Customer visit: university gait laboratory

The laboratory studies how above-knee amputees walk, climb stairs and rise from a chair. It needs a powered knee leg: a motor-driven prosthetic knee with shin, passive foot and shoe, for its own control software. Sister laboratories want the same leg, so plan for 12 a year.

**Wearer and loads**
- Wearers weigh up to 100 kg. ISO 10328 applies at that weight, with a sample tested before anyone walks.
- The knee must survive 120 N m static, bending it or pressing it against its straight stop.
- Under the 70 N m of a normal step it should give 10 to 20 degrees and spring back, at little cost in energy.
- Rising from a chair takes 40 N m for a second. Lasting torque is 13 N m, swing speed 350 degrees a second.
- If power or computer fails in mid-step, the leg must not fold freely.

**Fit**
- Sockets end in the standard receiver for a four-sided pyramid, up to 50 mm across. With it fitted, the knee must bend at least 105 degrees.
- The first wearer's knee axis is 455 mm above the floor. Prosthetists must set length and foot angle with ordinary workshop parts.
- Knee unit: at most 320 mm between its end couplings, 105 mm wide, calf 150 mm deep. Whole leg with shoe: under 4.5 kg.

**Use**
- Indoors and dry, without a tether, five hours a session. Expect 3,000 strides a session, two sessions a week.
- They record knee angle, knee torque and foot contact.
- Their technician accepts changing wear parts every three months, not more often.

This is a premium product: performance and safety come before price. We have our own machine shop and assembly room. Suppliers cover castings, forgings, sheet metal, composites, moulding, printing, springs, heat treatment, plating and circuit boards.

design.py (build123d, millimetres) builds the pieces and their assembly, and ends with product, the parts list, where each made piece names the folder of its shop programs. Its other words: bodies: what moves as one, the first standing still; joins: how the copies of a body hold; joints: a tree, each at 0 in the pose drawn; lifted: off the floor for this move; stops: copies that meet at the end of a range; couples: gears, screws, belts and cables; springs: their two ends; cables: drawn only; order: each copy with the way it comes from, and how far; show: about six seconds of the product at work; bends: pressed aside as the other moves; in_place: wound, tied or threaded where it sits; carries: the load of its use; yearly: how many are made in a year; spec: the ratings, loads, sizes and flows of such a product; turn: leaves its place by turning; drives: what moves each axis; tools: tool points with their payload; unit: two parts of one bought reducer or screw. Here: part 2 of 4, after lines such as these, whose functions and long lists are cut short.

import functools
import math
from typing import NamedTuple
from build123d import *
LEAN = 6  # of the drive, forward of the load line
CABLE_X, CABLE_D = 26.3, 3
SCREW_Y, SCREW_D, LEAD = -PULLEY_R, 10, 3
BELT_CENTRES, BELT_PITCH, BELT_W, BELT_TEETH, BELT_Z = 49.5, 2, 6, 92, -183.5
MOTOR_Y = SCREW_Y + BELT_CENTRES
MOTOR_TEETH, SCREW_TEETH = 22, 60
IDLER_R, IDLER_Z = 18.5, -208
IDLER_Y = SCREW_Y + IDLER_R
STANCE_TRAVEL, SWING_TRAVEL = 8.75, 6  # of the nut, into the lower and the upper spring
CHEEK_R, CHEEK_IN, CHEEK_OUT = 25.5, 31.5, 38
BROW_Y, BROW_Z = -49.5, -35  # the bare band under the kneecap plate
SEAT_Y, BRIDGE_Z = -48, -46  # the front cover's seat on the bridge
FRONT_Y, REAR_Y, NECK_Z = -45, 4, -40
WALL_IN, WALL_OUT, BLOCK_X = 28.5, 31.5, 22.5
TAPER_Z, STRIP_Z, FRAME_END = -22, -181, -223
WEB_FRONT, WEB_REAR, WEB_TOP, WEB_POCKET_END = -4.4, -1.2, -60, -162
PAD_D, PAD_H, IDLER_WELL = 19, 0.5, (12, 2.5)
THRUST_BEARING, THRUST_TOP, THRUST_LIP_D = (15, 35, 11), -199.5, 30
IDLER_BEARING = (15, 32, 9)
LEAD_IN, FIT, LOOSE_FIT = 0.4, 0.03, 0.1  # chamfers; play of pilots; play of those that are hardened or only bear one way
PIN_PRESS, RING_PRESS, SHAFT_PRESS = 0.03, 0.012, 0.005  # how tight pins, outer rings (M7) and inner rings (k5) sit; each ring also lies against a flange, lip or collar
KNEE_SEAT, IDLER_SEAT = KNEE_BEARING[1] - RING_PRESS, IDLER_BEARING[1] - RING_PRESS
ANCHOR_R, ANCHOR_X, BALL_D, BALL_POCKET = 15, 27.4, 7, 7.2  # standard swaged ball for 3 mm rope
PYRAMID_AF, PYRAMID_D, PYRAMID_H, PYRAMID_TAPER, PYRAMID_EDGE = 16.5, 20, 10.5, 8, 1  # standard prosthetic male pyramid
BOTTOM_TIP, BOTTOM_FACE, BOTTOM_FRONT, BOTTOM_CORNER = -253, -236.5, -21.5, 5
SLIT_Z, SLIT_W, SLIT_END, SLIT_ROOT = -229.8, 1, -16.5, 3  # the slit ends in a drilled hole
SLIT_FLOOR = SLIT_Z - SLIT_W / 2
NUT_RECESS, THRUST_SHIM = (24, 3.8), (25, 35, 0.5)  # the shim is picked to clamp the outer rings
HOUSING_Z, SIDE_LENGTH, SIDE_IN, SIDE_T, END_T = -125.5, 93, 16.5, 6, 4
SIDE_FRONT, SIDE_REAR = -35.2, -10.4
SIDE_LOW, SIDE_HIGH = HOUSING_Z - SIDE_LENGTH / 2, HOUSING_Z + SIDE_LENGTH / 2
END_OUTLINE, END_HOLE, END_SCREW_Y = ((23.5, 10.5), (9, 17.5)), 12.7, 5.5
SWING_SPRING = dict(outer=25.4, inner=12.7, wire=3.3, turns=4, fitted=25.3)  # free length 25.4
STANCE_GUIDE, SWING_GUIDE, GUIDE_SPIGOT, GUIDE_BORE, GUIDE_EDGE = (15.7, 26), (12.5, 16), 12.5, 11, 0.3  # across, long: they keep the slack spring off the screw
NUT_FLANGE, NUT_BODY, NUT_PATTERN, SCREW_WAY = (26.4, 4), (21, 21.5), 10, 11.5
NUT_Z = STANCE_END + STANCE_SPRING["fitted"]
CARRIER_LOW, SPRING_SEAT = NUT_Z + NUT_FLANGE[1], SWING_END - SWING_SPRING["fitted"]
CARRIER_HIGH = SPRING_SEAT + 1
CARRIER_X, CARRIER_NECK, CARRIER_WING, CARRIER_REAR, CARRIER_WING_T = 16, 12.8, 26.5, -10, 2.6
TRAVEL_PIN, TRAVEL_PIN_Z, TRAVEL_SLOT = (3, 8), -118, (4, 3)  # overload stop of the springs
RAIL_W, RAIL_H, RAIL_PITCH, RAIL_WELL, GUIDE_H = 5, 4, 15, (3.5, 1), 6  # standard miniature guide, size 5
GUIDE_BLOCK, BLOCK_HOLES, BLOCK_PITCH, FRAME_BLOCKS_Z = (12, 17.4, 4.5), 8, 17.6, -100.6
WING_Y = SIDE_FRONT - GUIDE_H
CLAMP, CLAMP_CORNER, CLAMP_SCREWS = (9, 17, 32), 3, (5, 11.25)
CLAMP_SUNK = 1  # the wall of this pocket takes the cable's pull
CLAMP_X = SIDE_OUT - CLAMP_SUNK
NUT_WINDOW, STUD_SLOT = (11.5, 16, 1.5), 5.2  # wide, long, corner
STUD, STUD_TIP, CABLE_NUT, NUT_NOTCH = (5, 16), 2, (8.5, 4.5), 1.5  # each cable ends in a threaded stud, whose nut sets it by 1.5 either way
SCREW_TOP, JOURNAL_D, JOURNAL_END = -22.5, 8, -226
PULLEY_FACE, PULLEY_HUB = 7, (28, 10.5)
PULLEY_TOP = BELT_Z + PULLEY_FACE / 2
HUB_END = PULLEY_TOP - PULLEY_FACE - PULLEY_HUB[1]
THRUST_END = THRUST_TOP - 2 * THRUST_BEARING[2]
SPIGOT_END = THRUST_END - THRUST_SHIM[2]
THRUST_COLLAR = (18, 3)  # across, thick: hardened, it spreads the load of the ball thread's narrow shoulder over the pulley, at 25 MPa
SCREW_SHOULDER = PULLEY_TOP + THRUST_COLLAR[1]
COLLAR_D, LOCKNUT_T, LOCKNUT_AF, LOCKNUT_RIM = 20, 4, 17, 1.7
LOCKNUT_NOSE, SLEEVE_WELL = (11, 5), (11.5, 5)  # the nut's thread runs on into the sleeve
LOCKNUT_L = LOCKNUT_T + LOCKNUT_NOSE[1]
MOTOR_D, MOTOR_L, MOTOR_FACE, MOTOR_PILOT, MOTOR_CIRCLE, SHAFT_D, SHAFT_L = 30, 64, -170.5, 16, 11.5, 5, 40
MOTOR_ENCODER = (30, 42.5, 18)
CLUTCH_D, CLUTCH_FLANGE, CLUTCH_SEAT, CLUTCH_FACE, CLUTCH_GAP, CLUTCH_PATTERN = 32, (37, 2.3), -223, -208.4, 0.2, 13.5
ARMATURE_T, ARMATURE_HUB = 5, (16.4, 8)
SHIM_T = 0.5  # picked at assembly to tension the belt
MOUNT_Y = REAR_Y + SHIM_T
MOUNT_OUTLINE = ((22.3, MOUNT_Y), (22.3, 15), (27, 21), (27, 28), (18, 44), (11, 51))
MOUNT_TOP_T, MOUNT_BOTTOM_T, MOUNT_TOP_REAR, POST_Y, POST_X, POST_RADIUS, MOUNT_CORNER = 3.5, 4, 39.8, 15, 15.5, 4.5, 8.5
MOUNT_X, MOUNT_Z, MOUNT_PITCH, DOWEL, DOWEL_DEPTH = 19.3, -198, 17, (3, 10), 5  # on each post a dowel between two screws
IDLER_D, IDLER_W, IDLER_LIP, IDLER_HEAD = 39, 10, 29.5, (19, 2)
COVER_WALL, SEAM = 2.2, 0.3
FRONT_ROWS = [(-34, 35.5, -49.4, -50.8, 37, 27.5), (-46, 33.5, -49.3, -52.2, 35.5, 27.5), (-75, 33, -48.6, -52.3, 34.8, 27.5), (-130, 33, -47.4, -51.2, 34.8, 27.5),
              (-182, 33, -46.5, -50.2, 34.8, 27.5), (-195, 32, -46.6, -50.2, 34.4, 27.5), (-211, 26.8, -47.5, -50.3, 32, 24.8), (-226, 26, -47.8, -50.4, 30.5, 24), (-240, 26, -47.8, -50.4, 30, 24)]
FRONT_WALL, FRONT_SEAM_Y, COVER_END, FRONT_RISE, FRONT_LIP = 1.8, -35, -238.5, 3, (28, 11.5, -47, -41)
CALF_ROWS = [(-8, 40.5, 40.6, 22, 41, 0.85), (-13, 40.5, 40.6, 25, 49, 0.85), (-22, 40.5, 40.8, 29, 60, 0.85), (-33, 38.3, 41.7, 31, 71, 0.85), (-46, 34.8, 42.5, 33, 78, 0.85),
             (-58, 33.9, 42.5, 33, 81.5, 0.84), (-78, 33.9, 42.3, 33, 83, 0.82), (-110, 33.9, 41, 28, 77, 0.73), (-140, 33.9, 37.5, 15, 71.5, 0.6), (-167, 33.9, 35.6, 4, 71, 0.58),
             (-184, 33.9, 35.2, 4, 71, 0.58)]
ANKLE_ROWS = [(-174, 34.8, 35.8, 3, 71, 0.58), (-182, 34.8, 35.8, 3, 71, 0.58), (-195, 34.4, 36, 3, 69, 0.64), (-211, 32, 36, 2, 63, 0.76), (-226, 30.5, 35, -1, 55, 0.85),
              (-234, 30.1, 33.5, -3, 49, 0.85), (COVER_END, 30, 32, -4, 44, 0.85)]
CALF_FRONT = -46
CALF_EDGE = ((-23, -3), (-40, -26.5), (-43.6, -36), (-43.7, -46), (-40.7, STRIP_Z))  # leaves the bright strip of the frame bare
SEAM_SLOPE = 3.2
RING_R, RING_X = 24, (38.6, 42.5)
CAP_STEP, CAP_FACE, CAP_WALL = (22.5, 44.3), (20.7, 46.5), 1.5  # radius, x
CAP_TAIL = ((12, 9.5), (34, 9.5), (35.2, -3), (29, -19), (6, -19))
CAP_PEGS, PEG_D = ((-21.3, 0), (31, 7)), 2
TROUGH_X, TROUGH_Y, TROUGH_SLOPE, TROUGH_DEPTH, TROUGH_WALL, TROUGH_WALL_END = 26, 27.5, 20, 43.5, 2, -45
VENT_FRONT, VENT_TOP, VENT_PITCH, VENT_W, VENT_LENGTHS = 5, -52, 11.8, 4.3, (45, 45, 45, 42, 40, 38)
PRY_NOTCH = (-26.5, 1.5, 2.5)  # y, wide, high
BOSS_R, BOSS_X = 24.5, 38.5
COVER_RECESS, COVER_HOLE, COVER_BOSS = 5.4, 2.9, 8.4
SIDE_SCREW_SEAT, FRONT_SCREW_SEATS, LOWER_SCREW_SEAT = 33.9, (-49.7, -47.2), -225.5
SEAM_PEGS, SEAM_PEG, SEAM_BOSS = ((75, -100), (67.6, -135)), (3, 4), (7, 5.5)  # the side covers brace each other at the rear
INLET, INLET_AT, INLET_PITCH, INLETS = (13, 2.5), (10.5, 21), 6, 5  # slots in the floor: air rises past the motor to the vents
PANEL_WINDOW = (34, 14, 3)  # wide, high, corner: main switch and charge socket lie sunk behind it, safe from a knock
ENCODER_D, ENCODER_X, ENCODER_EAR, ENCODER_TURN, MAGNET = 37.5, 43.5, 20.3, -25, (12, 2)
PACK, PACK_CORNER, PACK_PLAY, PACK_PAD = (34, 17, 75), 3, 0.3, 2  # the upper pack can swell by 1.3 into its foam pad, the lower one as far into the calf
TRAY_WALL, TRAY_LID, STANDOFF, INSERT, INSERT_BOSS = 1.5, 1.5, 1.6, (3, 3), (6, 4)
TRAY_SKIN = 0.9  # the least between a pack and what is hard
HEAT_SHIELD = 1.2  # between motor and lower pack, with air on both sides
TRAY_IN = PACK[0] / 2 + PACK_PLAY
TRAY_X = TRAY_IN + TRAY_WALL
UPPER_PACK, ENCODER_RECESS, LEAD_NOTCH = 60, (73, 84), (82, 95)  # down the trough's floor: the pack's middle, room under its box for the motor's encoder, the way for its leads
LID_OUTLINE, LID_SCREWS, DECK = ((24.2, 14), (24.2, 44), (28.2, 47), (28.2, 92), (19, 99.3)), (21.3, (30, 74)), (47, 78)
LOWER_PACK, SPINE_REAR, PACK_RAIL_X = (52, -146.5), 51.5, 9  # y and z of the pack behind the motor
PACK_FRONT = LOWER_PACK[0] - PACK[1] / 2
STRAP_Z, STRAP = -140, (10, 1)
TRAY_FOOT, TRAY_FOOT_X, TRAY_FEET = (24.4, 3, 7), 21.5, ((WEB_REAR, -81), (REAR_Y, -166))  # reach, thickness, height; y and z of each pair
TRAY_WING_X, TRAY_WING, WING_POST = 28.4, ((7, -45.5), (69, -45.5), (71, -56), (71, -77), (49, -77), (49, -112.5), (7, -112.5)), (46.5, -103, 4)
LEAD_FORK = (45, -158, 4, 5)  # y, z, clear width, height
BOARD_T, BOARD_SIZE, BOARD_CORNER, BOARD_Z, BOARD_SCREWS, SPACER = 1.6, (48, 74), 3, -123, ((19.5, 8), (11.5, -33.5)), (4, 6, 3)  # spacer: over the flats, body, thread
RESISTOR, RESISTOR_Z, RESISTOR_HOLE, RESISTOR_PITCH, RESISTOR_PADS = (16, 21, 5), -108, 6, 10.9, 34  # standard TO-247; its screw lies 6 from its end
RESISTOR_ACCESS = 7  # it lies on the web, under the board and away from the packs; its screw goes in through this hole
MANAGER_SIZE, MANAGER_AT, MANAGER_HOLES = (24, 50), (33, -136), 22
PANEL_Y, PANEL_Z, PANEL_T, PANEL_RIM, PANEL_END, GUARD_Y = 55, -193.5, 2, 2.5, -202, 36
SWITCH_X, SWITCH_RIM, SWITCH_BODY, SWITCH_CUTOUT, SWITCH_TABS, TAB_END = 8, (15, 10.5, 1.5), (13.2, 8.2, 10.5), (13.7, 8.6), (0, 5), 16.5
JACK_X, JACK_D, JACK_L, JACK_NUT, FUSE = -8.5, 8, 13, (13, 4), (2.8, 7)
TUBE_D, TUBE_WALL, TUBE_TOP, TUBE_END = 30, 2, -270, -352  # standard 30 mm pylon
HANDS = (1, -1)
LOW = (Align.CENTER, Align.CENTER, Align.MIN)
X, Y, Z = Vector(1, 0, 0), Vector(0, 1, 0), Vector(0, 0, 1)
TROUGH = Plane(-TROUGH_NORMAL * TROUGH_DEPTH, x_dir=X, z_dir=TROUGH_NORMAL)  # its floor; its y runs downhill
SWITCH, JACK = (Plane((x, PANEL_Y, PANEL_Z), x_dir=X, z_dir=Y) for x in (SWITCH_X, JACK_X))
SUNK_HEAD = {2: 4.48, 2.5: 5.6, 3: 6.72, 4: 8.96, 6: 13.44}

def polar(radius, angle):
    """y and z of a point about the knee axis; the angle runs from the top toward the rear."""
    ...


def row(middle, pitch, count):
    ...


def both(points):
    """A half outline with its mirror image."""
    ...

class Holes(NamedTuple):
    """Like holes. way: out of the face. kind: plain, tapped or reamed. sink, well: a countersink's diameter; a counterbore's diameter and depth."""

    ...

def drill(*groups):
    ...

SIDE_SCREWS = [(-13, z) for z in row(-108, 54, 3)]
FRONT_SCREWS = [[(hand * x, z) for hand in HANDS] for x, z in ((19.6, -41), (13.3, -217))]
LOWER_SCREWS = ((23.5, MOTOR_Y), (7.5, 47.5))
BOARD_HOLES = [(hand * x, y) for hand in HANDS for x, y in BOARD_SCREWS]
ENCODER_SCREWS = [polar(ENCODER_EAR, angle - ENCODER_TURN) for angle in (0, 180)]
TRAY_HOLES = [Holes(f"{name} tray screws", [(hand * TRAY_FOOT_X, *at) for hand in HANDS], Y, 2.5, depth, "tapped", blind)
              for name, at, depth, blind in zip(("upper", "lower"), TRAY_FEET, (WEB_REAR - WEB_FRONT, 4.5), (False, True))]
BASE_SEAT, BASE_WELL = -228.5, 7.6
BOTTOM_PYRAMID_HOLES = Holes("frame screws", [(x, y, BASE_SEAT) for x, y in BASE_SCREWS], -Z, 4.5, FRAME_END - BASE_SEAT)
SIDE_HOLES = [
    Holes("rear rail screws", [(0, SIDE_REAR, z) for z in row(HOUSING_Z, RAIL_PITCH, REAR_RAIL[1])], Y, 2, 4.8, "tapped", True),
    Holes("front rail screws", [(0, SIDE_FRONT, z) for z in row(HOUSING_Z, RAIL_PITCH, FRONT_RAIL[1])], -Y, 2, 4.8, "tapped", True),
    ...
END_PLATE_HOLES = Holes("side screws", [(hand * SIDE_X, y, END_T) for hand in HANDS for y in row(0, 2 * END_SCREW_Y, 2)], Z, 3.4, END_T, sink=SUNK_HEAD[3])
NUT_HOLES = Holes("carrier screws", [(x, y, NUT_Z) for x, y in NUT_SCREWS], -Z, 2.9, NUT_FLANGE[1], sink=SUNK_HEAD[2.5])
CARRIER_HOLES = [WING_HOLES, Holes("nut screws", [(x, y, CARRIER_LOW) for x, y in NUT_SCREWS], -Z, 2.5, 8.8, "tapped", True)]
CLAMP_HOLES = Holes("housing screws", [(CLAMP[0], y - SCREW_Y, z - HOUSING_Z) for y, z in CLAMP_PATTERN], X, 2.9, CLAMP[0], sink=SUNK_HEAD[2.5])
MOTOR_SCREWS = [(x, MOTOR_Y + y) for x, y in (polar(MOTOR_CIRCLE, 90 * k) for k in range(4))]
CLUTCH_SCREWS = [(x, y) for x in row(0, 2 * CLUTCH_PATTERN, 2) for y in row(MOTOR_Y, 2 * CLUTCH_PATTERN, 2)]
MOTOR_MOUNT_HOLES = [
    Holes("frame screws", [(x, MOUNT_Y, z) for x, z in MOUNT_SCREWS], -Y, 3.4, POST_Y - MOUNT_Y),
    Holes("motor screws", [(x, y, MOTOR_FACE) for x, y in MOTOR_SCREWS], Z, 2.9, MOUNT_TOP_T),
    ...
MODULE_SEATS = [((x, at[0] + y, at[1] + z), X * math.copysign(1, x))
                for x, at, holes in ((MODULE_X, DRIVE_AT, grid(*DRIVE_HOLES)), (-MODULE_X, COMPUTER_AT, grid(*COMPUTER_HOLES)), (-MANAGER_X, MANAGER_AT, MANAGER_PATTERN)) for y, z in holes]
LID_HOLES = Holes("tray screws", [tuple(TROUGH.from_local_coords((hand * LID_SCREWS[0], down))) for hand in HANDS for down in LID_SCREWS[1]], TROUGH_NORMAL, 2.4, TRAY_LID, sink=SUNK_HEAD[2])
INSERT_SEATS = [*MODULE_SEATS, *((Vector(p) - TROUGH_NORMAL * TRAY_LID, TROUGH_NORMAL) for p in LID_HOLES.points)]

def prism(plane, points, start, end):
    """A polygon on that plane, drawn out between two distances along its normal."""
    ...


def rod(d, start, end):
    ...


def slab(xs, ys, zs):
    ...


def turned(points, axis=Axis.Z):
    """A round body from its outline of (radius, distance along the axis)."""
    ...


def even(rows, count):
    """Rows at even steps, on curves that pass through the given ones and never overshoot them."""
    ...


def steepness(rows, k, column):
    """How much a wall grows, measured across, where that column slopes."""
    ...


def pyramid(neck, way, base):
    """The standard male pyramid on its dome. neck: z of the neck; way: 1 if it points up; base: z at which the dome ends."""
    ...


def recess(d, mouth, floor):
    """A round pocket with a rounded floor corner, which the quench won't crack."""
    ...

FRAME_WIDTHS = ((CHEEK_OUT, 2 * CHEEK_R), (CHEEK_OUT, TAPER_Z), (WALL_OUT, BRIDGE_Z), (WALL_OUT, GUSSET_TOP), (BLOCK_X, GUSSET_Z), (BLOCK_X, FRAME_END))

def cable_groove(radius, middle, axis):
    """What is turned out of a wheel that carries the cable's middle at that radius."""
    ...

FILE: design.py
def make_bottom_pyramid():
    """Drawn with the shank; its sides and pyramid stand on the load line."""
    plumb = Rot(-LEAN, 0, 0)
    boss = plumb * pyramid(BOTTOM_TIP + PYRAMID_H, -1, BOTTOM_FACE)
    r = (THRUST_BEARING[1] - LOOSE_FIT) / 2
    with BuildPart() as part:
        with BuildSketch(Plane(plumb).offset(BOTTOM_FACE)):
            with Locations((0, BOTTOM_FRONT)):
                RectangleRounded(2 * BLOCK_X, BLOCK_X - BOTTOM_FRONT, BOTTOM_CORNER, align=(Align.CENTER, Align.MIN))
        extrude(amount=BLOCK_X)
        split(bisect_by=Plane.XY.offset(FRAME_END), keep=Keep.BOTTOM)
        add(boss)
        add(turned([(0, FRAME_END), (r, FRAME_END), (r, SPIGOT_END - LEAD_IN), (r - LEAD_IN, SPIGOT_END), (0, SPIGOT_END)], Axis((0, SCREW_Y, 0), Z)))  # locates in the frame and holds the outer rings
        add(recess(NUT_RECESS[0], (0, SCREW_Y, THRUST_END), (0, SCREW_Y, FRAME_END - NUT_RECESS[1])), mode=Mode.SUBTRACT)
        add(slab((-WALL_OUT, WALL_OUT), (2 * FRONT_Y, SLIT_END), row(SLIT_Z, SLIT_W, 2)), mode=Mode.SUBTRACT)  # the flexure
        add(rod(SLIT_ROOT, (-WALL_OUT, SLIT_END, SLIT_FLOOR), (WALL_OUT, SLIT_END, SLIT_FLOOR)), mode=Mode.SUBTRACT)
        add([rod(BASE_WELL, p, (*p[:2], BOTTOM_TIP)) for p in BOTTOM_PYRAMID_HOLES.points], mode=Mode.SUBTRACT)
        drill(BOTTOM_PYRAMID_HOLES)
    return part.part


def make_housing_side():
    with BuildPart() as side:
        with Locations((0, (SIDE_FRONT + SIDE_REAR) / 2, HOUSING_Z)):
            Box(SIDE_T, SIDE_REAR - SIDE_FRONT, SIDE_LENGTH)
        with BuildSketch(Plane.YZ.offset(SIDE_T / 2)):
            with Locations((SCREW_Y, HOUSING_Z)):
                RectangleRounded(CLAMP[1] + LOOSE_FIT, CLAMP[2] + LOOSE_FIT, CLAMP_CORNER)
        extrude(amount=-CLAMP_SUNK, mode=Mode.SUBTRACT)
        drill(*SIDE_HOLES)
    return side.part


def make_housing_end_plate():
    with BuildPart() as plate:
        with BuildSketch() as outline:
            Polygon(*both([*((x, -y) for x, y in END_OUTLINE[::-1]), *END_OUTLINE]), align=None)
            fillet(outline.vertices(), 2)
            Circle(END_HOLE / 2, mode=Mode.SUBTRACT)
        extrude(amount=END_T)
        drill(END_PLATE_HOLES)
    return plate.part


def spring_guide(across, long):
    """Drawn as it sits in its end plate: the spigot stands on z = 0, the guide hangs below."""
    r, spigot, bore = across / 2, GUIDE_SPIGOT / 2, GUIDE_BORE / 2
    shoulder = [(r, 0), (spigot, 0)] if r > spigot else []
    with BuildPart() as guide:
        add(turned([(bore, -long), (r - GUIDE_EDGE, -long), (r, GUIDE_EDGE - long), *shoulder, (spigot, END_T), (bore, END_T)]))
    return guide.part


def make_stance_spring_guide():
    return spring_guide(*STANCE_GUIDE)


def make_swing_spring_guide():
    return spring_guide(*SWING_GUIDE)


CARRIER_GROOVE = SIDE_FRONT - 0.7  # behind the guide blocks
NUT_FLOOR, SPRING_CUP = CARRIER_LOW + NUT_BODY[1] + 0.2, SWING_SPRING["outer"] + 0.4


def carrier_outline():
    return [(CARRIER_WING, WING_Y - CARRIER_WING_T), (CARRIER_WING, WING_Y), (CARRIER_NECK, WING_Y), (CARRIER_NECK, CARRIER_GROOVE), (CARRIER_X, CARRIER_GROOVE), (CARRIER_X, CARRIER_REAR)]


def travel_slot():
    """The middles of its two ends, which the travel pin meets."""
    spare = (TRAVEL_SLOT[0] - TRAVEL_PIN[0]) / 2
    return (SCREW_Y, TRAVEL_PIN_Z - SWING_TRAVEL + spare), (SCREW_Y, TRAVEL_PIN_Z + STANCE_TRAVEL - spare)


def make_nut_carrier():
    r, cup = NUT_BODY[0] / 2, SPRING_CUP / 2
    with BuildPart() as carrier:
        with BuildSketch(Plane.XY.offset(CARRIER_LOW)):
            Polygon(*both(carrier_outline()), align=None)
        extrude(amount=CARRIER_HIGH - CARRIER_LOW)
        add(turned([(0, CARRIER_LOW), (r + LEAD_IN, CARRIER_LOW), (r, CARRIER_LOW + LEAD_IN), (r, NUT_FLOOR), (SCREW_WAY / 2, NUT_FLOOR), (SCREW_WAY / 2, SPRING_SEAT), (cup, SPRING_SEAT),
                    (cup, CARRIER_HIGH), (0, CARRIER_HIGH)], Axis((0, SCREW_Y, 0), Z)), mode=Mode.SUBTRACT)
        for hand in HANDS:
            with BuildSketch(Plane.YZ.offset(hand * CARRIER_X)):
                SlotArc(Wire([Edge.make_line(*travel_slot())]), TRAVEL_SLOT[0])
            extrude(amount=-hand * TRAVEL_SLOT[1], mode=Mode.SUBTRACT)
        drill(*CARRIER_HOLES)
    return carrier.part


def make_cable_clamp():
    """The square necks of both cables' studs lie in its slot, so that no cable twists; their nuts bear in its window."""
    cable = CABLE_X - CLAMP_X
    with BuildPart() as clamp:
        with BuildSketch(Plane.YZ):
            RectangleRounded(*CLAMP[1:], CLAMP_CORNER)
            RectangleRounded(*NUT_WINDOW, mode=Mode.SUBTRACT)
        extrude(amount=CLAMP[0])
        add(slab((0, cable + STUD_SLOT / 2), row(0, STUD_SLOT, 2), row(0, CLAMP[2], 2)), mode=Mode.SUBTRACT)
        drill(CLAMP_HOLES)
    return clamp.part


def make_cable_nut():
    """Turned by a pin in its notches, through the frame's window."""
    across, high = CABLE_NUT
    with BuildPart() as nut:
        Cylinder(across / 2, high, align=LOW)
        Cylinder(STUD[0] / 2, high, align=LOW, mode=Mode.SUBTRACT)  # M5, set with thread lock
        with BuildSketch(Plane.XY.offset(high)):
            with PolarLocations(0, 2, angular_range=180):
                Rectangle(2 * across, NUT_NOTCH)
        extrude(amount=-NUT_NOTCH, mode=Mode.SUBTRACT)
    return nut.part


def mount_outline():
    with BuildSketch() as outline:
        Polygon(*both(MOUNT_OUTLINE), align=None)
        fillet([v for v in outline.vertices() if v.Y > MOUNT_Y + 1], MOUNT_CORNER)
    return outline.sketch


def make_motor_mount():
    wide = 2 * MOUNT_OUTLINE[2][0] + 2
    under, floor = MOTOR_FACE - MOUNT_TOP_T, CLUTCH_SEAT + MOUNT_BOTTOM_T
    with BuildPart() as mount:
        extrude(Plane.XY.offset(CLUTCH_SEAT) * mount_outline(), amount=MOTOR_FACE - CLUTCH_SEAT, dir=Z)
        add(slab((-wide, wide), (POST_Y, wide), (floor, under)), mode=Mode.SUBTRACT)
        add(slab((-wide, wide), (MOUNT_TOP_REAR, wide), (under, MOTOR_FACE)), mode=Mode.SUBTRACT)
        with BuildSketch(Plane.XZ):  # the belt passes between the posts
            with Locations((0, (under + floor) / 2)):
                RectangleRounded(2 * POST_X, under - floor, POST_RADIUS)
        extrude(amount=-POST_Y, mode=Mode.SUBTRACT)
        axis = Axis((0, MOTOR_Y, 0), Z)
        r = MOTOR_PILOT / 2
        add(turned([(0, under), (r, under), (r, MOTOR_FACE - LEAD_IN), (r + LEAD_IN, MOTOR_FACE), (0, MOTOR_FACE)], axis), mode=Mode.SUBTRACT)
        r = CLUTCH_D / 2
        add(turned([(0, CLUTCH_SEAT), (r + LEAD_IN, CLUTCH_SEAT), (r, CLUTCH_SEAT + LEAD_IN), (r, floor + POST_RADIUS), (0, floor + POST_RADIUS)], axis), mode=Mode.SUBTRACT)
        drill(*MOTOR_MOUNT_HOLES)
    return mount.part


SHIM, SHIM_SLOT = (6.4, 42), 3.4


def make_motor_shim():
    """Slides in from the side, over the dowel and the slackened screws."""
    with BuildPart() as shim:
        with BuildSketch():
            RectangleRounded(*SHIM, 1)
            with GridLocations(1, MOUNT_PITCH, 1, 3):
                SlotCenterPoint((-SHIM[0] / 2, 0), (0, 0), SHIM_SLOT, mode=Mode.SUBTRACT)
        extrude(amount=SHIM_T)
    return shim.part


SLEEVE_COLLAR, SLEEVE_LENGTH, COLLAR_BORE = HUB_END - THRUST_TOP, 2 * THRUST_BEARING[2] - 0.5, JOURNAL_D + LOOSE_FIT


def make_bearing_sleeve():
    r, bore, well, floor = (THRUST_BEARING[0] + SHAFT_PRESS) / 2, JOURNAL_D / 2, SLEEVE_WELL[0] / 2, SLEEVE_WELL[1] - SLEEVE_LENGTH
    with BuildPart() as sleeve:
        add(turned([(bore, floor), (well, floor), (well, -SLEEVE_LENGTH), (r - LEAD_IN, -SLEEVE_LENGTH), (r, LEAD_IN - SLEEVE_LENGTH), (r, 0), (COLLAR_D / 2, 0), (COLLAR_D / 2, SLEEVE_COLLAR),
                    (bore + LEAD_IN, SLEEVE_COLLAR), (bore, SLEEVE_COLLAR - LEAD_IN)]))
    return sleeve.part


def make_thrust_collar():
    """Between the ball screw's shoulder and its pulley. Both faces are ground."""
    with BuildPart() as collar:
        with BuildSketch():
            Circle(THRUST_COLLAR[0] / 2)
            Circle(COLLAR_BORE / 2, mode=Mode.SUBTRACT)
        extrude(amount=THRUST_COLLAR[1])
    return collar.part


def make_bearing_locknut():
    with BuildPart() as nut:
        Cylinder(COLLAR_D / 2, LOCKNUT_T, align=LOW)
        Cylinder(LOCKNUT_NOSE[0] / 2, LOCKNUT_L, align=LOW)
        Cylinder(JOURNAL_D / 2, LOCKNUT_L, align=LOW, mode=Mode.SUBTRACT)  # M8 x 1, set with thread lock
        add([slab((hand * LOCKNUT_AF / 2, hand * COLLAR_D), (-COLLAR_D, COLLAR_D), (0, LOCKNUT_T - LOCKNUT_RIM)) for hand in HANDS], mode=Mode.SUBTRACT)
    return nut.part


IDLER_IN = BLOCK_X + PAD_H
IDLER_GROOVE = CABLE_X - IDLER_IN


def make_idler():
    r, rim = IDLER_SEAT / 2, IDLER_D / 2
    with BuildPart() as idler:
        add(turned([(r, LEAD_IN), (r + LEAD_IN, 0), (rim, 0), (rim, IDLER_W), (IDLER_LIP / 2, IDLER_W), (IDLER_LIP / 2, IDLER_BEARING[2]), (r, IDLER_BEARING[2])]))
        add(cable_groove(IDLER_R, IDLER_GROOVE, Axis.Z), mode=Mode.SUBTRACT)
    return idler.part


IDLER_CLEAR, IDLER_SPIGOT, IDLER_TOP = 0.15, (IDLER_WELL[0] - FIT, IDLER_WELL[1] - 0.2), IDLER_BEARING[2] + IDLER_HEAD[1]
IDLER_AXLE_HOLE = Holes("idler screw", [(0, 0, IDLER_TOP)], Z, 6.4, IDLER_TOP + IDLER_SPIGOT[1], sink=SUNK_HEAD[6])


def idler_axle_outline():
    """Radius and height, from the spigot's end to the head."""
    spigot, end, r = IDLER_SPIGOT[0] / 2, -IDLER_SPIGOT[1], (IDLER_BEARING[0] + SHAFT_PRESS) / 2
    return [(spigot - LEAD_IN, end), (spigot, end + LEAD_IN), (spigot, IDLER_CLEAR), (r - LEAD_IN, IDLER_CLEAR), (r, IDLER_CLEAR + LEAD_IN), (r, IDLER_BEARING[2]), (IDLER_HEAD[0] / 2, IDLER_BEARING[2])]


def make_idler_axle():
    """Its head clamps the inner ring to the frame's pad; its spigot takes the cable's pull."""
    with BuildPart() as axle:
        add(turned([(0, -IDLER_SPIGOT[1]), *idler_axle_outline(), (IDLER_HEAD[0] / 2, IDLER_TOP), (0, IDLER_TOP)]))
        drill(IDLER_AXLE_HOLE)
    return axle.part


def make_pylon_tube():
    with BuildPart() as tube:
        with BuildSketch(Plane.XY.offset(TUBE_END)):
            Circle(TUBE_D / 2)
            Circle(TUBE_D / 2 - TUBE_WALL, mode=Mode.SUBTRACT)
        extrude(amount=TUBE_TOP - TUBE_END)
    return tube.part


def make_interface_board():
    with BuildPart() as board:
        with BuildSketch():
            RectangleRounded(*BOARD_SIZE, BOARD_CORNER)
            with Locations(*BOARD_HOLES):
                Circle(2.2 / 2, mode=Mode.SUBTRACT)
            with Locations(*((x, RESISTOR_PADS) for x in row(0, RESISTOR_PITCH, 2))):
                Circle(1.5 / 2, mode=Mode.SUBTRACT)
            with Locations((0, RESISTOR_Z - BOARD_Z)):
                Circle(RESISTOR_ACCESS / 2, mode=Mode.SUBTRACT)
        extrude(amount=BOARD_T)
    return board.part


# ---------------------------------------------------------------- printed covers
def calf_section(z, edge, half, middle, rear, fullness, front, inner):
    """Half of the calf at z: a flank that flares from the front edge, and a full, round corner to the rear seam."""
    run, flare = middle - front, half - edge
    a, b, c, d, e = (Vector(x, y, z) for x, y in ((inner, front), (edge, front), (half, middle), (0, rear), (inner, rear)))
    flank = Edge.make_bezier(b, b + Vector(0.2 * flare, 0.4 * run), c - Y * 0.3 * run, c)
    corner = Edge.make_bezier(c, c + Y * fullness * (rear - middle), d + X * fullness * half, d)
    return Wire([Edge.make_line(a, b), flank, corner, Edge.make_line(d, e), Edge.make_line(e, a)])


def calf(rows, count, front, wall=0):
    """The outside of a half cover or, with a wall, the room in it."""
    rows = [(z, edge - wall, half - wall, middle, rear - wall * steepness(rows, k, 4), fullness) for k, (z, edge, half, middle, rear, fullness) in enumerate(rows)]
    return Solid.make_loft([calf_section(*r, front - wall, -2 - wall) for r in even(rows, count)])


def seam_z(y):
    return STRIP_Z + (y - FRONT_Y) * math.tan(math.radians(SEAM_SLOPE))


def cap_outline(radius, inset=0):
    """The knee cap's circle with its tail, which leads the encoder's wires."""
    (y0, z0), (y1, z1), (y2, z2), (y3, z3), (y4, z4) = CAP_TAIL
    with BuildSketch() as outline:
        with BuildLine():
            rear = ThreePointArc((y1 - inset, z1 - inset), (y2 - inset, z2), (y3 - inset, z3 + inset))
            Polyline(rear @ 1, (y4, z4 + inset), (y0, z0 - inset), rear @ 0)
        make_face()
        Circle(radius - inset)
    return outline.sketch


FAR = 100


def screw_recess(seat_point, way, grip):
    """The hole and the recess for a cover screw's head."""
    r, head = COVER_HOLE / 2, COVER_RECESS / 2
    return turned([(0, -grip), (r, -grip), (r, 0), (head, 0), (head, 20), (0, 20)], Axis(seat_point, way))


def in_trough(xs, downs, heights):
    """A block that lies square to the trough's floor."""
    return TROUGH.location * slab(xs, downs, heights)

@functools.cache
def side_shell():
    top = CALF_ROWS[0][0]
    ring, lead = Plane.YZ.offset(RING_X[0]) * cap_outline(RING_R), Plane.YZ.rotated((ENCODER_TURN, 0, 0))
    with BuildPart() as room:
        add(calf(CALF_ROWS, 30, CALF_FRONT, COVER_WALL))
        add(slab((-FAR, FAR), (TROUGH_Y, FAR), (top - TROUGH_WALL, 0)), mode=Mode.SUBTRACT)
        add(slab((-FAR, FAR), (TROUGH_Y, TROUGH_Y + TROUGH_WALL), (-CHEEK_R, 0)), mode=Mode.SUBTRACT)
        add(slab((-FAR, TROUGH_X + TROUGH_WALL), (TROUGH_Y, FAR), (TROUGH_WALL_END, 0)), mode=Mode.SUBTRACT)
    with BuildPart() as cover:
        add(calf(CALF_ROWS, 30, CALF_FRONT))
        add(room.part, mode=Mode.SUBTRACT)
        add(in_trough((-TROUGH_X, TROUGH_X), (-FAR, 2 * FAR), (0, FAR)), mode=Mode.SUBTRACT)
        y = CALF_EDGE[-1][0]
        add(prism(Plane.YZ, [*CALF_EDGE[:-1], (y, seam_z(y) + SEAM), (FAR, seam_z(FAR) + SEAM), (FAR, top - 0.2), (CALF_EDGE[0][0], top - 0.2)], SEAM / 2, FAR), mode=Mode.INTERSECT)
        extrude(ring, amount=RING_X[1] - RING_X[0], dir=X)
        add(rod(ENCODER_D + 1, (CHEEK_OUT - 1, 0, 0), (FAR, 0, 0)), mode=Mode.SUBTRACT)
        with BuildSketch(lead.offset(WALL_OUT)):  # way for the encoder's lead
            SlotCenterPoint((20, 0), (28.5, 0), 9)
        extrude(amount=FAR, mode=Mode.SUBTRACT)
        add([rod(4.8, (CHEEK_OUT, *p), (RING_X[1] - 1, *p)) for p in ENCODER_SCREWS], mode=Mode.SUBTRACT)
        add([rod(PEG_D + 0.6, (RING_X[1] - 2.2, *p), (FAR, *p)) for p in CAP_PEGS], mode=Mode.SUBTRACT)
        with BuildSketch(Plane.YZ.offset(WALL_OUT - 5)):  # vents, level with the floor
            for k, length in enumerate(VENT_LENGTHS):
                with Locations(Location((VENT_FRONT, VENT_TOP - k * VENT_PITCH), -LEAN)):
                    RectangleRounded(length, VENT_W, 0.8, align=(Align.MIN, Align.CENTER))
            y, wide, high = PRY_NOTCH
            with Locations((y, seam_z(y))):
                Rectangle(wide, 2 * high)
        extrude(amount=FAR, mode=Mode.SUBTRACT)
        add([rod(COVER_BOSS, (WALL_OUT, *p), (FAR, *p)) & calf(CALF_ROWS, 30, CALF_FRONT, COVER_WALL / 2) for p in SIDE_SCREWS])
        add([screw_recess((SIDE_SCREW_SEAT, *p), X, 5) for p in SIDE_SCREWS], mode=Mode.SUBTRACT)
        add([rod(SEAM_BOSS[0], (SEAM / 2, *p), (SEAM_BOSS[1], *p)) for p in SEAM_PEGS])
    return cover.part


def make_left_side_cover():
    with BuildPart() as cover:
        add(side_shell())
        add([rod(SEAM_PEG[0], (SEAM, *p), (-SEAM_PEG[1], *p)) for p in SEAM_PEGS])
    return cover.part


def make_right_side_cover():
    with BuildPart() as cover:
        add(side_shell().mirror(Plane.YZ))
        add([rod(SEAM_PEG[0] + 0.5, (0, *p), (-SEAM_BOSS[1], *p)) for p in SEAM_PEGS], mode=Mode.SUBTRACT)
    return cover.part


@functools.cache
def cap_shell():
    step, face, room = (Plane.YZ.offset(RING_X[1]) * cap_outline(*size) for size in ((CAP_STEP[0],), (CAP_FACE[0], 0.3), (CAP_FACE[0], CAP_WALL)))
    with BuildPart() as cap:
        extrude(step, amount=CAP_STEP[1] - RING_X[1], dir=X)
        extrude(face, amount=CAP_FACE[1] - RING_X[1], dir=X)
        chamfer(cap.faces().sort_by(Axis.X)[-1].edges(), 0.5)
        extrude(room, amount=CAP_FACE[1] - CAP_WALL - RING_X[1], dir=X, mode=Mode.SUBTRACT)
        add([rod(PEG_D, (RING_X[1] - 2, *p), (CAP_FACE[1] - 2.5 if p[0] < 0 else CAP_FACE[1] - 1, *p)) for p in CAP_PEGS])
    return cap.part


def make_left_knee_cap():
    return cap_shell()


def make_right_knee_cap():
    with BuildPart() as cap:
        add(cap_shell().mirror(Plane.YZ))
    return cap.part


def shin_section(z, half, edge, crown, seam, back):
    a, b, c, d = (Vector(x, y, z) for x, y in ((seam, back), (half, edge), (-half, edge), (-seam, back)))
    return Wire([Edge.make_line(a, b), Edge.make_bezier(b, (0, 2 * crown - edge, z), c), Edge.make_line(c, d), Edge.make_line(d, a)])


def make_front_cover():
    rows = even(FRONT_ROWS, 32)
    outside = Solid.make_loft([shin_section(*r[:5], FRONT_SEAM_Y) for r in rows])
    room = Solid.make_loft([shin_section(z, inner, crown + (edge - crown) * (inner / half) ** 2 + FRONT_WALL, crown + FRONT_WALL, seam - 1.6, FRONT_SEAM_Y + 1) for z, half, edge, crown, seam, inner in rows])
    lip_x, lip_h, *lip_y = FRONT_LIP
    with BuildPart() as cover:
        add(outside)
        add(slab((-lip_x, lip_x), lip_y, (COVER_END, COVER_END + lip_h)))
        add(room & slab((-FAR, FAR), (-FAR, FAR), (-3 * FAR, BRIDGE_Z - 1)), mode=Mode.SUBTRACT)
        add(prism(Plane.YZ, [(SEAT_Y, 0), (SEAT_Y, BRIDGE_Z), (FRONT_Y, STRIP_Z), (FRONT_Y, STRIP_Z - SEAM), (0, STRIP_Z - SEAM), (0, 0)], -FAR, FAR), mode=Mode.SUBTRACT)
        top = BROW_Z - SEAM / 2
        brow = WALL_OUT + (CHEEK_OUT - WALL_OUT) * (top - BRIDGE_Z) / (TAPER_Z - BRIDGE_Z)
        add(prism(Plane.XZ, both([(brow, top), (WALL_OUT, BRIDGE_Z), (WALL_OUT, STRIP_Z - SEAM), (FAR, STRIP_Z - SEAM), (FAR, COVER_END)]), 0, FAR), mode=Mode.INTERSECT)
        add(prism(Plane.XZ, both([(x + SEAM, z) for x, z in FRAME_WIDTHS[2:]]), 0, -FRONT_Y), mode=Mode.SUBTRACT)
        add(prism(Plane.YZ, [(FRONT_SEAM_Y, COVER_END), (SEAT_Y, COVER_END + FRONT_RISE), (-FAR, COVER_END + FRONT_RISE), (-FAR, COVER_END)], -FAR, FAR), mode=Mode.SUBTRACT)
        add([rod(COVER_BOSS, (x, FRONT_Y, z), (x, FRONT_Y - 3.8, z)) for x, z in FRONT_SCREWS[1]])
        add([screw_recess((x, y, z), -Y, 6) for y, screws in zip(FRONT_SCREW_SEATS, FRONT_SCREWS) for x, z in screws], mode=Mode.SUBTRACT)
    return cover.part


@functools.cache
def lower_shell():
    front, floor = FRONT_SEAM_Y + SEAM, COVER_END + COVER_WALL
    with BuildPart() as room:
        add(calf(ANKLE_ROWS, 16, front, 2))
        split(bisect_by=Plane.XY.offset(floor))
    with BuildPart() as cover:
        add(calf(ANKLE_ROWS, 16, front))
        add(turned([(0, 27), (BOSS_R, 27), (BOSS_R, BOSS_X - 0.8), (BOSS_R - 0.8, BOSS_X), (0, BOSS_X)], Axis((0, IDLER_Y, IDLER_Z), X)))
        add(room.part, mode=Mode.SUBTRACT)
        add(rod(2 * BOSS_R - 4, (0, IDLER_Y, IDLER_Z), (BOSS_X - 1.7, IDLER_Y, IDLER_Z)), mode=Mode.SUBTRACT)
        add(prism(Plane.YZ, [(-FAR, seam_z(-FAR) - SEAM), (-FAR, -3 * FAR), (FAR, -3 * FAR), (FAR, seam_z(FAR) - SEAM)], SEAM / 2, FAR), mode=Mode.INTERSECT)
        add(slab((0, BLOCK_X + 0.8), (-FAR, 2), (COVER_END - 1, floor + 1)), mode=Mode.SUBTRACT)  # opening for the bottom pyramid
        with BuildSketch(Plane.XY.offset(COVER_END)):
            with Locations(INLET_AT):
                with GridLocations(1, INLET_PITCH, 1, INLETS):
                    SlotOverall(*INLET)
        extrude(amount=COVER_WALL, mode=Mode.SUBTRACT)
        with BuildSketch(Plane.XZ.offset(-PANEL_Y)):
            with Locations((0, PANEL_Z)):
                RectangleRounded(*PANEL_WINDOW)
        extrude(amount=-FAR, mode=Mode.SUBTRACT)
        add([rod(8, (*p, floor - 1 if p[1] < 40 else floor + 2), (*p, CLUTCH_SEAT)) for p in LOWER_SCREWS])
        add([screw_recess((*p, LOWER_SCREW_SEAT), -Z, 5) for p in LOWER_SCREWS], mode=Mode.SUBTRACT)
    return cover.part


def make_left_lower_cover():
    return lower_shell()


def make_right_lower_cover():
    with BuildPart() as cover:
        add(lower_shell().mirror(Plane.YZ))
    return cover.part


def make_tray_lid():
    """The floor of the trough, over the upper pack.."""
    with BuildPart() as lid:
        add(prism(TROUGH, both(LID_OUTLINE), -TRAY_LID, 0))
        drill(LID_HOLES)
    return lid.part


def make_electronics_tray():
    """Straddles the motor. One pack lies in its top and one in its back."""
    wide, inside, wing = row(0, 2 * TRAY_X, 2), row(0, 2 * TRAY_IN, 2), TRAY_WING_X + TRAY_WALL
    pocket, box = (row(UPPER_PACK, PACK[2] + 2 * (PACK_PLAY + wall), 2) for wall in (0, TRAY_WALL))
    bed = -TRAY_LID - PACK_PAD - PACK[1]
    low, high = row(LOWER_PACK[1], PACK[2] + 2 * PACK_PLAY, 2)
    reach, foot_t, foot_h = TRAY_FOOT
    upper_foot, lower_foot = (row(z, foot_h, 2) for _, z in TRAY_FEET)
    strap_y, (fork_y, fork_z, fork_gap, fork_h) = PACK_FRONT - STRAP[1] - SEAM, LEAD_FORK
    shield_y = strap_y - HEAT_SHIELD
    with BuildPart() as tray:
        for hand in HANDS:
            wall = (hand * TRAY_IN, hand * TRAY_X)
            add(slab(wall, (WEB_REAR, TRAY_WING[0][0] + foot_h), (upper_foot[0], WEB_TOP)))  # legs
            add(slab(wall, (REAR_Y, PACK_FRONT), lower_foot))
            add([slab((hand * TRAY_IN, hand * reach), (y, y + foot_t), row(z, foot_h, 2)) for y, z in TRAY_FEET])
            add(slab(wall, (PACK_FRONT, SPINE_REAR), (PANEL_END, upper_foot[1])))  # spine
            add(slab((hand * PACK_RAIL_X, hand * TRAY_X), (strap_y, PACK_FRONT), (low, high + TRAY_WALL)))  # rails, which hold the pack off the shield
            add(prism(Plane.YZ, TRAY_WING, hand * TRAY_WING_X, hand * wing))
            add(rod(WING_POST[2], (hand * TRAY_X, *WING_POST[:2]), (hand * TRAY_WING_X, *WING_POST[:2])))
            add(in_trough((hand * TRAY_IN, hand * wing), DECK, (-TRAY_LID - TRAY_WALL, -TRAY_LID)))
        add(in_trough(wide, box, (bed - TRAY_WALL, -TRAY_LID)))  # box for the upper pack
        add(in_trough(inside, pocket, (bed, 0)) - slab(wide, (-FAR, WEB_REAR + TRAY_SKIN), (-FAR, 0)), mode=Mode.SUBTRACT)
        add(in_trough(inside, ENCODER_RECESS, (bed - TRAY_WALL, bed - TRAY_SKIN)), mode=Mode.SUBTRACT)
        add(in_trough((-TRAY_X, 0), LEAD_NOTCH, (bed + PACK_CORNER, 0)), mode=Mode.SUBTRACT)
        add(slab(wide, (-FAR, WEB_REAR), (-FAR, 0)), mode=Mode.SUBTRACT)
        add(slab(wide, (shield_y, SPINE_REAR), (high, high + TRAY_WALL)))  # the lower pack's ends
        add(slab(wide, (GUARD_Y, PANEL_Y), (low - TRAY_WALL, low)))
        add(slab(wide, (shield_y, strap_y), (low, high)))  # heat shield
        add(slab(wide, (GUARD_Y, GUARD_Y + TRAY_WALL), (PANEL_END, low)))  # keeps the leads off belt and clutch
        add(slab(wide, (SPINE_REAR, PANEL_Y + PANEL_RIM), (PANEL_END, low)))  # panel, with a rim
        add([slab(inside, ys, (z, low - TRAY_WALL)) for ys, z in (((SPINE_REAR, PANEL_Y - PANEL_T), PANEL_END), ((PANEL_Y, FAR), PANEL_END + TRAY_WALL))], mode=Mode.SUBTRACT)
        add(SWITCH.location * slab(*(row(0, size, 2) for size in SWITCH_CUTOUT), (-PANEL_T, 0)), mode=Mode.SUBTRACT)
        add(JACK.location * rod(JACK_D + SEAM, (0, 0, -PANEL_T), (0, 0, 0)), mode=Mode.SUBTRACT)
        add(slab((-TRAY_X, -TRAY_IN), (MANAGER_AT[0] - INSERT_BOSS[0], PACK_FRONT), (lower_foot[0], high)))  # plate for the battery manager
        add(slab(wide, (strap_y, PACK_FRONT), row(STRAP_Z, STRAP[0] + 1, 2)), mode=Mode.SUBTRACT)
        add(slab((TRAY_X, reach), row(fork_y, fork_gap + 2 * TRAY_WALL, 2), row(fork_z, fork_h, 2)))  # fork that keeps two leads off the steel cable
        add(slab((TRAY_X + TRAY_WALL, reach), row(fork_y, fork_gap, 2), row(fork_z, fork_h, 2)), mode=Mode.SUBTRACT)
        add([rod(INSERT_BOSS[0], p, Vector(p) - way * STANDOFF) for p, way in MODULE_SEATS])
        add([rod(INSERT_BOSS[0], p, p - way * (INSERT_BOSS[1] + 1)) for p, way in INSERT_SEATS[len(MODULE_SEATS):]])
        add([rod(INSERT[0], p, Vector(p) - way * INSERT_BOSS[1]) for p, way in INSERT_SEATS], mode=Mode.SUBTRACT)
        add([rod(COVER_HOLE, p, Vector(p) + Y * foot_t) for holes in TRAY_HOLES for p in holes.points], mode=Mode.SUBTRACT)
    return tray.part


# ---------------------------------------------------------------- standard parts
def keyed(body, across, top, deep):
    with BuildPart() as screw:
        add(body)
        with BuildSketch(Plane.XY.offset(top)):
            RegularPolygon(across / 2, 6, major_radius=False)
        extrude(amount=-deep, mode=Mode.SUBTRACT)
    return screw.part


def shank(d, length):
    return [(0, -length), (0.38 * d, -length), (d / 2, 0.12 * d - length)]


def make_cap_screw(d, length):
    head, key = {2: (3.8, 1.5), 2.5: (4.5, 2), 3: (5.5, 2.5), 4: (7, 3), 5: (8.5, 4), 6: (10, 5)}[d]
    return keyed(turned([*shank(d, length), (d / 2, 0), (head / 2, 0), (head / 2, 0.9 * d), (0.45 * head, d), (0, d)]), key, d, 0.55 * d)


def make_sunk_screw(d, length):
    head, key = SUNK_HEAD[d], {2: 1.3, 2.5: 1.5, 3: 2, 4: 2.5, 6: 4}[d]
    return keyed(turned([*shank(d, length), (d / 2, (d - head) / 2), (head / 2, 0), (0, 0)]), key, 0, 0.44 * d)


def make_button_screw(d, length):
    head, high, key = {2.5: (4.7, 1.4, 1.5), 3: (5.7, 1.65, 2)}[d]
    dome = [(head / 2, 0), (head / 2, 0.15 * high), (0.45 * head, 0.42 * high), (0.36 * head, 0.76 * high), (0.24 * head, high), (0, high)]
    return keyed(turned([*shank(d, length), (d / 2, 0), *dome]), key, high, 0.65 * high)


RAIL_SCREW, WING_SCREW = (2, 6, 3, 0.6), (2, 4, 3.5, 0.9)  # thread, length, head, its height


def make_pan_screw(d, length, head, high):
    with BuildPart() as screw:
        add(turned([*shank(d, length), (d / 2, 0), (head / 2, 0), (head / 2, high - 0.2), (head / 2 - 0.3, high), (0, high)]))
        add([Rot(0, 0, turn) * slab((-0.9, 0.9), (-0.2, 0.2), (high - 0.6, high)) for turn in (0, 90)], mode=Mode.SUBTRACT)
    return screw.part


SPACER_THREAD = 3.5


def make_board_spacer():
    flats, body, male = SPACER
    with BuildPart() as spacer:
        with BuildSketch():
            RegularPolygon(flats / 2, 6, major_radius=False)
        extrude(amount=body)
        add(turned([*shank(2, male), (1, 0), (0, 0)]))
        add(rod(2, (0, 0, body), (0, 0, body - SPACER_THREAD)), mode=Mode.SUBTRACT)
    return spacer.part


def make_set_screw(d, length):
    return keyed(turned([*shank(d, length), (d / 2, 0), (0, 0)]), d / 2, 0, 0.39 * length)


def make_pin(d, length):
    r, edge = d / 2, 0.3
    with BuildPart() as pin:
        add(turned([(0, 0), (r - edge, 0), (r, edge), (r, length - edge), (r - edge, length), (0, length)]))
    return pin.part


def make_ring(bore, outside, width):
    with BuildPart() as ring:
        add(turned([(bore / 2, 0), (outside / 2, 0), (outside / 2, width), (bore / 2, width)]))
    return ring.part


def race(bore, outside):
    return bore + 0.32 * (outside - bore)


def make_inner_ring(bore, outside, width):
    return make_ring(bore, race(bore, outside), width)


def make_outer_ring(bore, outside, width, flange=None):
    """With its balls and its seals, which stand back from the faces."""
    r, seal, rim = race(bore, outside) / 2 + 0.05, outside / 2 - 0.11 * (outside - bore), outside / 2
    collar = [(rim, width - flange[1]), (flange[0] / 2, width - flange[1]), (flange[0] / 2, width)] if flange else [(rim, width)]
    with BuildPart() as ring:
        add(turned([(r, 0.4), (seal, 0.4), (seal, 0), (rim, 0), *collar, (seal, width), (seal, width - 0.4), (r, width - 0.4)]))
    return ring.part


def make_insert():
    with BuildPart() as insert:
        add(turned([(1, 0), (INSERT[0] / 2, 0), (INSERT[0] / 2, -INSERT[1]), (1, -INSERT[1])]))
    return insert.part


def make_cable_ball():
    with BuildPart() as ball:
        Sphere(BALL_D / 2)
    return ball.part


def make_cable_stud():
    """Half of it is thread, and half the square neck that is swaged on the cable."""
    d, long = STUD
    with BuildPart() as stud:
        add([rod(d, (0, 0, 0), (0, 0, long / 2)), slab(row(0, d, 2), row(0, d, 2), (long / 2, long))])
    return stud.part


def make_main_switch():
    (wide, high, rim), (half, across, deep) = SWITCH_RIM, (SWITCH_BODY[0] / 2, *SWITCH_BODY[1:])
    with BuildPart() as switch:
        add([slab(row(0, wide, 2), row(0, high, 2), (0, rim)), slab((-half, half), row(0, across, 2), (-deep, 0)), *(slab(row(x, 0.8, 2), (-1.4, 1.4), (-TAB_END, -deep)) for x in SWITCH_TABS)])
        add(prism(Plane.XZ, [(-5.5, rim), (5.5, rim), (5.5, 3.7), (0, 2.3), (-5.5, 2.3)], -3.3, 3.3))
        add([prism(Plane.XZ, [(hand * half, -0.8), (hand * (half + 0.7), -2.9), (hand * half, -7)], -2, 2) for hand in HANDS])  # snap wedges
    return switch.part


def make_charge_socket():
    r = JACK_D / 2
    with BuildPart() as jack:
        add(turned([(0, -JACK_L), (3.25, -JACK_L), (3.25, -8), (r, -8), (r, 0), (5, 0), (5, 2), (2.85, 2), (2.85, -7), (1, -7), (1, 1), (0, 1)]))
    return jack.part


def make_socket_nut():
    with BuildPart() as nut:
        with BuildSketch():
            RegularPolygon(JACK_NUT[0] / 2, 6, major_radius=False)
            Circle(JACK_D / 2, mode=Mode.SUBTRACT)
        extrude(amount=JACK_NUT[1])
    return nut.part


FUSE_END = (-FUSE[1] - 5, 0, -JACK_L - FUSE[0] / 2)


def make_charge_fuse():
    """Drawn behind the charge socket, with one lead on its middle pin."""
    x, _, z = FUSE_END
    with BuildPart() as fuse:
        add([rod(0.8, (0, 0, -JACK_L), (0, 0, z - 0.4)), rod(0.6, (0, 0, z), FUSE_END), rod(FUSE[0], (x + 1, 0, z), (x + 1 + FUSE[1], 0, z))])
    return fuse.part


def make_battery_strap():
    """Round the lower pack and the tray's spine."""
    wide, thick = STRAP
    with BuildPart() as strap:
        with BuildSketch() as loop:
            Rectangle(2 * TRAY_X, PACK[1])
            fillet(loop.vertices().group_by(Axis.Y)[-1], PACK_CORNER + TRAY_X - PACK[0] / 2)
            inner = loop.sketch
            offset(amount=thick)
            add(inner, mode=Mode.SUBTRACT)
        extrude(amount=wide / 2, both=True)
    return strap.part


# ---------------------------------------------------------------- bought units of the drive
FLAT = 0.5  # on the shafts, under the set screws
SCREW_SET_Z, PINION_HUB, PINION_FLANGE = HUB_END + PULLEY_HUB[1] / 2, (15, 5.5), (18, 1)
PINION_SET_Z, ARMATURE_SET_Z = PULLEY_TOP + PINION_FLANGE[1] + 2.2, CLUTCH_FACE + CLUTCH_GAP + ARMATURE_T + ARMATURE_HUB[1] / 2
LOCK_THREAD, LOCK_PITCH = 11.5, 1


def make_ball_screw():
    r, journal = SCREW_D / 2, JOURNAL_D / 2
    with BuildPart() as screw:
        add(turned([(0, JOURNAL_END), (journal - 0.6, JOURNAL_END), (journal, JOURNAL_END + 0.6), (journal, SCREW_SHOULDER), (r, SCREW_SHOULDER), (r, SCREW_TOP - 1), (r - 1, SCREW_TOP), (0, SCREW_TOP)]))
        add(slab((-r, r), (-r, FLAT - journal), row(SCREW_SET_Z, 7, 2)), mode=Mode.SUBTRACT)
    return screw.part


def make_ball_nut():
    with BuildPart() as nut:
        with BuildSketch(Plane.XY.offset(NUT_Z)):
            with Locations((0, SCREW_Y)):
                RectangleRounded(NUT_FLANGE[0], NUT_FLANGE[0], 3)
        extrude(amount=NUT_FLANGE[1])
        add(rod(NUT_BODY[0] - FIT, (0, SCREW_Y, CARRIER_LOW), (0, SCREW_Y, CARRIER_LOW + NUT_BODY[1])))
        add(rod(SCREW_D + 0.1, (0, SCREW_Y, SIDE_LOW), (0, SCREW_Y, SIDE_HIGH)), mode=Mode.SUBTRACT)
        drill(NUT_HOLES)
    return nut.part


def make_die_spring(outer, inner, wire, turns, fitted):
    """Flat wire, with closed and ground ends."""
    mean, pitch = (outer + inner) / 4, (fitted - wire / 2) / turns
    with BuildPart() as spring:
        path = Edge.make_helix(pitch, pitch * turns, mean, center=(0, 0, wire / 4))
        with BuildSketch(Plane.XZ):
            with Locations((mean, wire / 4)):
                RectangleRounded((outer - inner) / 2 - 0.4, wire, 0.8)
        sweep(path=path, is_frenet=True)
        add(slab((-outer, outer), (-outer, outer), (0.5, fitted - 0.5)), mode=Mode.INTERSECT)
        add([turned([(inner / 2, z), (outer / 2, z), (outer / 2, z + 1), (inner / 2, z + 1)]) for z in (0, fitted - 1)])
    return spring.part


def make_rail(length, holes):
    """Lies on z = 0, along y."""
    with BuildPart() as rail:
        add(prism(Plane.XZ, both([(RAIL_W / 2, 0), (RAIL_W / 2, 2.3), (RAIL_W / 2 - 0.3, 2.7), (RAIL_W / 2, 3.1), (RAIL_W / 2, RAIL_H)]), -length / 2, length / 2))
        drill(Holes("screws", [(0, y, RAIL_H) for y in row(0, RAIL_PITCH, holes)], Z, 2.4, RAIL_H, well=RAIL_WELL))
    return rail.part


BLOCK_THREAD, BLOCK_DRILLED = 1.5, 2.5  # as sold: the screws must be no longer


def make_guide_block():
    wide, long, high = GUIDE_BLOCK
    side = RAIL_W / 2 + 0.03
    with BuildPart() as block:
        add(slab((-wide / 2, wide / 2), (-long / 2, long / 2), (GUIDE_H - high, GUIDE_H)))
        add(prism(Plane.XZ, both([(side, 0), (side, 2.3), (side - 0.3, 2.7), (side, 3.1), (side, RAIL_H + 0.2)]), -long, long), mode=Mode.SUBTRACT)
        add([rod(2, (x, 0, GUIDE_H), (x, 0, GUIDE_H - BLOCK_DRILLED)) for x in row(0, BLOCK_HOLES, 2)], mode=Mode.SUBTRACT)
    return block.part


LAND, TOOTH = 0.254, ((0.216, 0.706), (0.481, 0.471), (0.68, 0))  # GT2: the land lies inside the pitch line; half a tooth


def pitch_radius(teeth):
    return teeth * BELT_PITCH / (2 * math.pi)


def toothed(teeth):
    r = pitch_radius(teeth) - LAND
    groove = [(-0.66, 0), (-0.52, 0.5), (-0.24, 0.75), (0.24, 0.75), (0.52, 0.5), (0.66, 0)]
    points = [polar(r - deep, 360 * k / teeth + math.degrees(along / r)) for k in range(teeth) for along, deep in groove]
    return prism(Plane.XY, points, PULLEY_TOP - PULLEY_FACE, PULLEY_TOP)


def make_screw_pulley():
    with BuildPart() as pulley:
        add([toothed(SCREW_TEETH), rod(PULLEY_HUB[0], (0, 0, HUB_END), (0, 0, BELT_Z))])
        add([rod(JOURNAL_D, (0, 0, HUB_END), (0, 0, PULLEY_TOP)), rod(4, (0, 0, SCREW_SET_Z), (0, -FAR, SCREW_SET_Z))], mode=Mode.SUBTRACT)
    return pulley.part


def make_motor_pulley():
    across, thick = PINION_FLANGE
    top = PULLEY_TOP + thick + PINION_HUB[1]
    with BuildPart() as pulley:
        add([toothed(MOTOR_TEETH), rod(PINION_HUB[0], (0, 0, PULLEY_TOP), (0, 0, top)), *(rod(across, (0, 0, z), (0, 0, z + thick)) for z in (PULLEY_TOP, PULLEY_TOP - PULLEY_FACE - thick))])
        add([rod(SHAFT_D, (0, 0, CLUTCH_SEAT), (0, 0, top)), rod(3, (0, 0, PINION_SET_Z), (0, FAR, PINION_SET_Z))], mode=Mode.SUBTRACT)
    return pulley.part


def make_timing_belt():
    """Round the screw pulley at the origin and the motor pulley on the y axis."""
    big, small = pitch_radius(SCREW_TEETH), pitch_radius(MOTOR_TEETH)
    slant = math.asin((big - small) / BELT_CENTRES)

    def loop(out):
        a, b = (Vector((r + out) * math.cos(slant), y + (r + out) * math.sin(slant)) for r, y in ((big, 0), (small, BELT_CENTRES)))
        c, d = Vector(-b.X, b.Y), Vector(-a.X, a.Y)
        return Wire([Edge.make_line(a, b), Edge.make_three_point_arc(b, (0, BELT_CENTRES + small + out), c), Edge.make_line(c, d), Edge.make_three_point_arc(d, (0, -big - out), a)])

    line, inside = loop(0), []
    for k in range(BELT_TEETH):
        for along, deep in [*((-u, h) for u, h in TOOTH[::-1]), *TOOTH]:
            t = (k + 0.5 + along / BELT_PITCH) / BELT_TEETH
            inside.append(line @ t + Z.cross(line % t) * (LAND + deep))
    with BuildPart() as belt:
        extrude(Face(loop(0.376), [Wire.make_polygon(inside)]), amount=BELT_W / 2, both=True)
    return belt.part


MOTOR_END, MOTOR_THREAD, ROTOR_SIZE = MOTOR_FACE + MOTOR_L, 5.5, (16, 46)


def make_motor_stator():
    with BuildPart() as stator:
        add([rod(MOTOR_D, (0, MOTOR_Y, MOTOR_FACE), (0, MOTOR_Y, MOTOR_END)), rod(MOTOR_PILOT - FIT, (0, MOTOR_Y, MOTOR_FACE - 1.2), (0, MOTOR_Y, MOTOR_FACE))])
        add(rod(ROTOR_SIZE[0] + 1, (0, MOTOR_Y, MOTOR_FACE + 8), (0, MOTOR_Y, MOTOR_END - 8)), mode=Mode.SUBTRACT)
        add(rod(SHAFT_D + 0.06, (0, MOTOR_Y, CLUTCH_SEAT), (0, MOTOR_Y, MOTOR_END)), mode=Mode.SUBTRACT)
        add([rod(2.5, (*p, MOTOR_FACE), (*p, MOTOR_FACE + MOTOR_THREAD)) for p in MOTOR_SCREWS], mode=Mode.SUBTRACT)
    return stator.part


def make_motor_rotor():
    with BuildPart() as rotor:
        add([rod(SHAFT_D, (0, 0, MOTOR_FACE - SHAFT_L), (0, 0, MOTOR_END + 10)), rod(ROTOR_SIZE[0], *((0, 0, z) for z in row(MOTOR_FACE + MOTOR_L / 2, ROTOR_SIZE[1], 2)))])
        add(slab((-SHAFT_D, SHAFT_D), (SHAFT_D / 2 - FLAT, SHAFT_D), (CLUTCH_SEAT, MOTOR_FACE - 3)), mode=Mode.SUBTRACT)
    return rotor.part


def make_motor_encoder():
    wide, long, high = MOTOR_ENCODER
    with BuildPart() as encoder:
        with BuildSketch(Plane.XY.offset(MOTOR_END)):
            Circle(wide / 2)
            Rectangle(wide, long - wide / 2, align=(Align.CENTER, Align.MIN))
        extrude(amount=high)
        add(rod(SHAFT_D + 0.06, (0, 0, MOTOR_END), (0, 0, MOTOR_END + 11)), mode=Mode.SUBTRACT)
    return encoder.part


def make_clutch_coil():
    square, thick = CLUTCH_FLANGE
    with BuildPart() as coil:
        with BuildSketch(Plane.XY.offset(CLUTCH_SEAT)):
            with Locations((0, MOTOR_Y)):
                RectangleRounded(square, square, 4)
            with Locations(*CLUTCH_SCREWS):
                Circle(3.4 / 2, mode=Mode.SUBTRACT)
        extrude(amount=-thick)
        add(rod(CLUTCH_D - FIT, (0, MOTOR_Y, CLUTCH_SEAT), (0, MOTOR_Y, CLUTCH_FACE)))
        add(rod(10, (0, MOTOR_Y, CLUTCH_SEAT - thick), (0, MOTOR_Y, CLUTCH_FACE)), mode=Mode.SUBTRACT)
    return coil.part
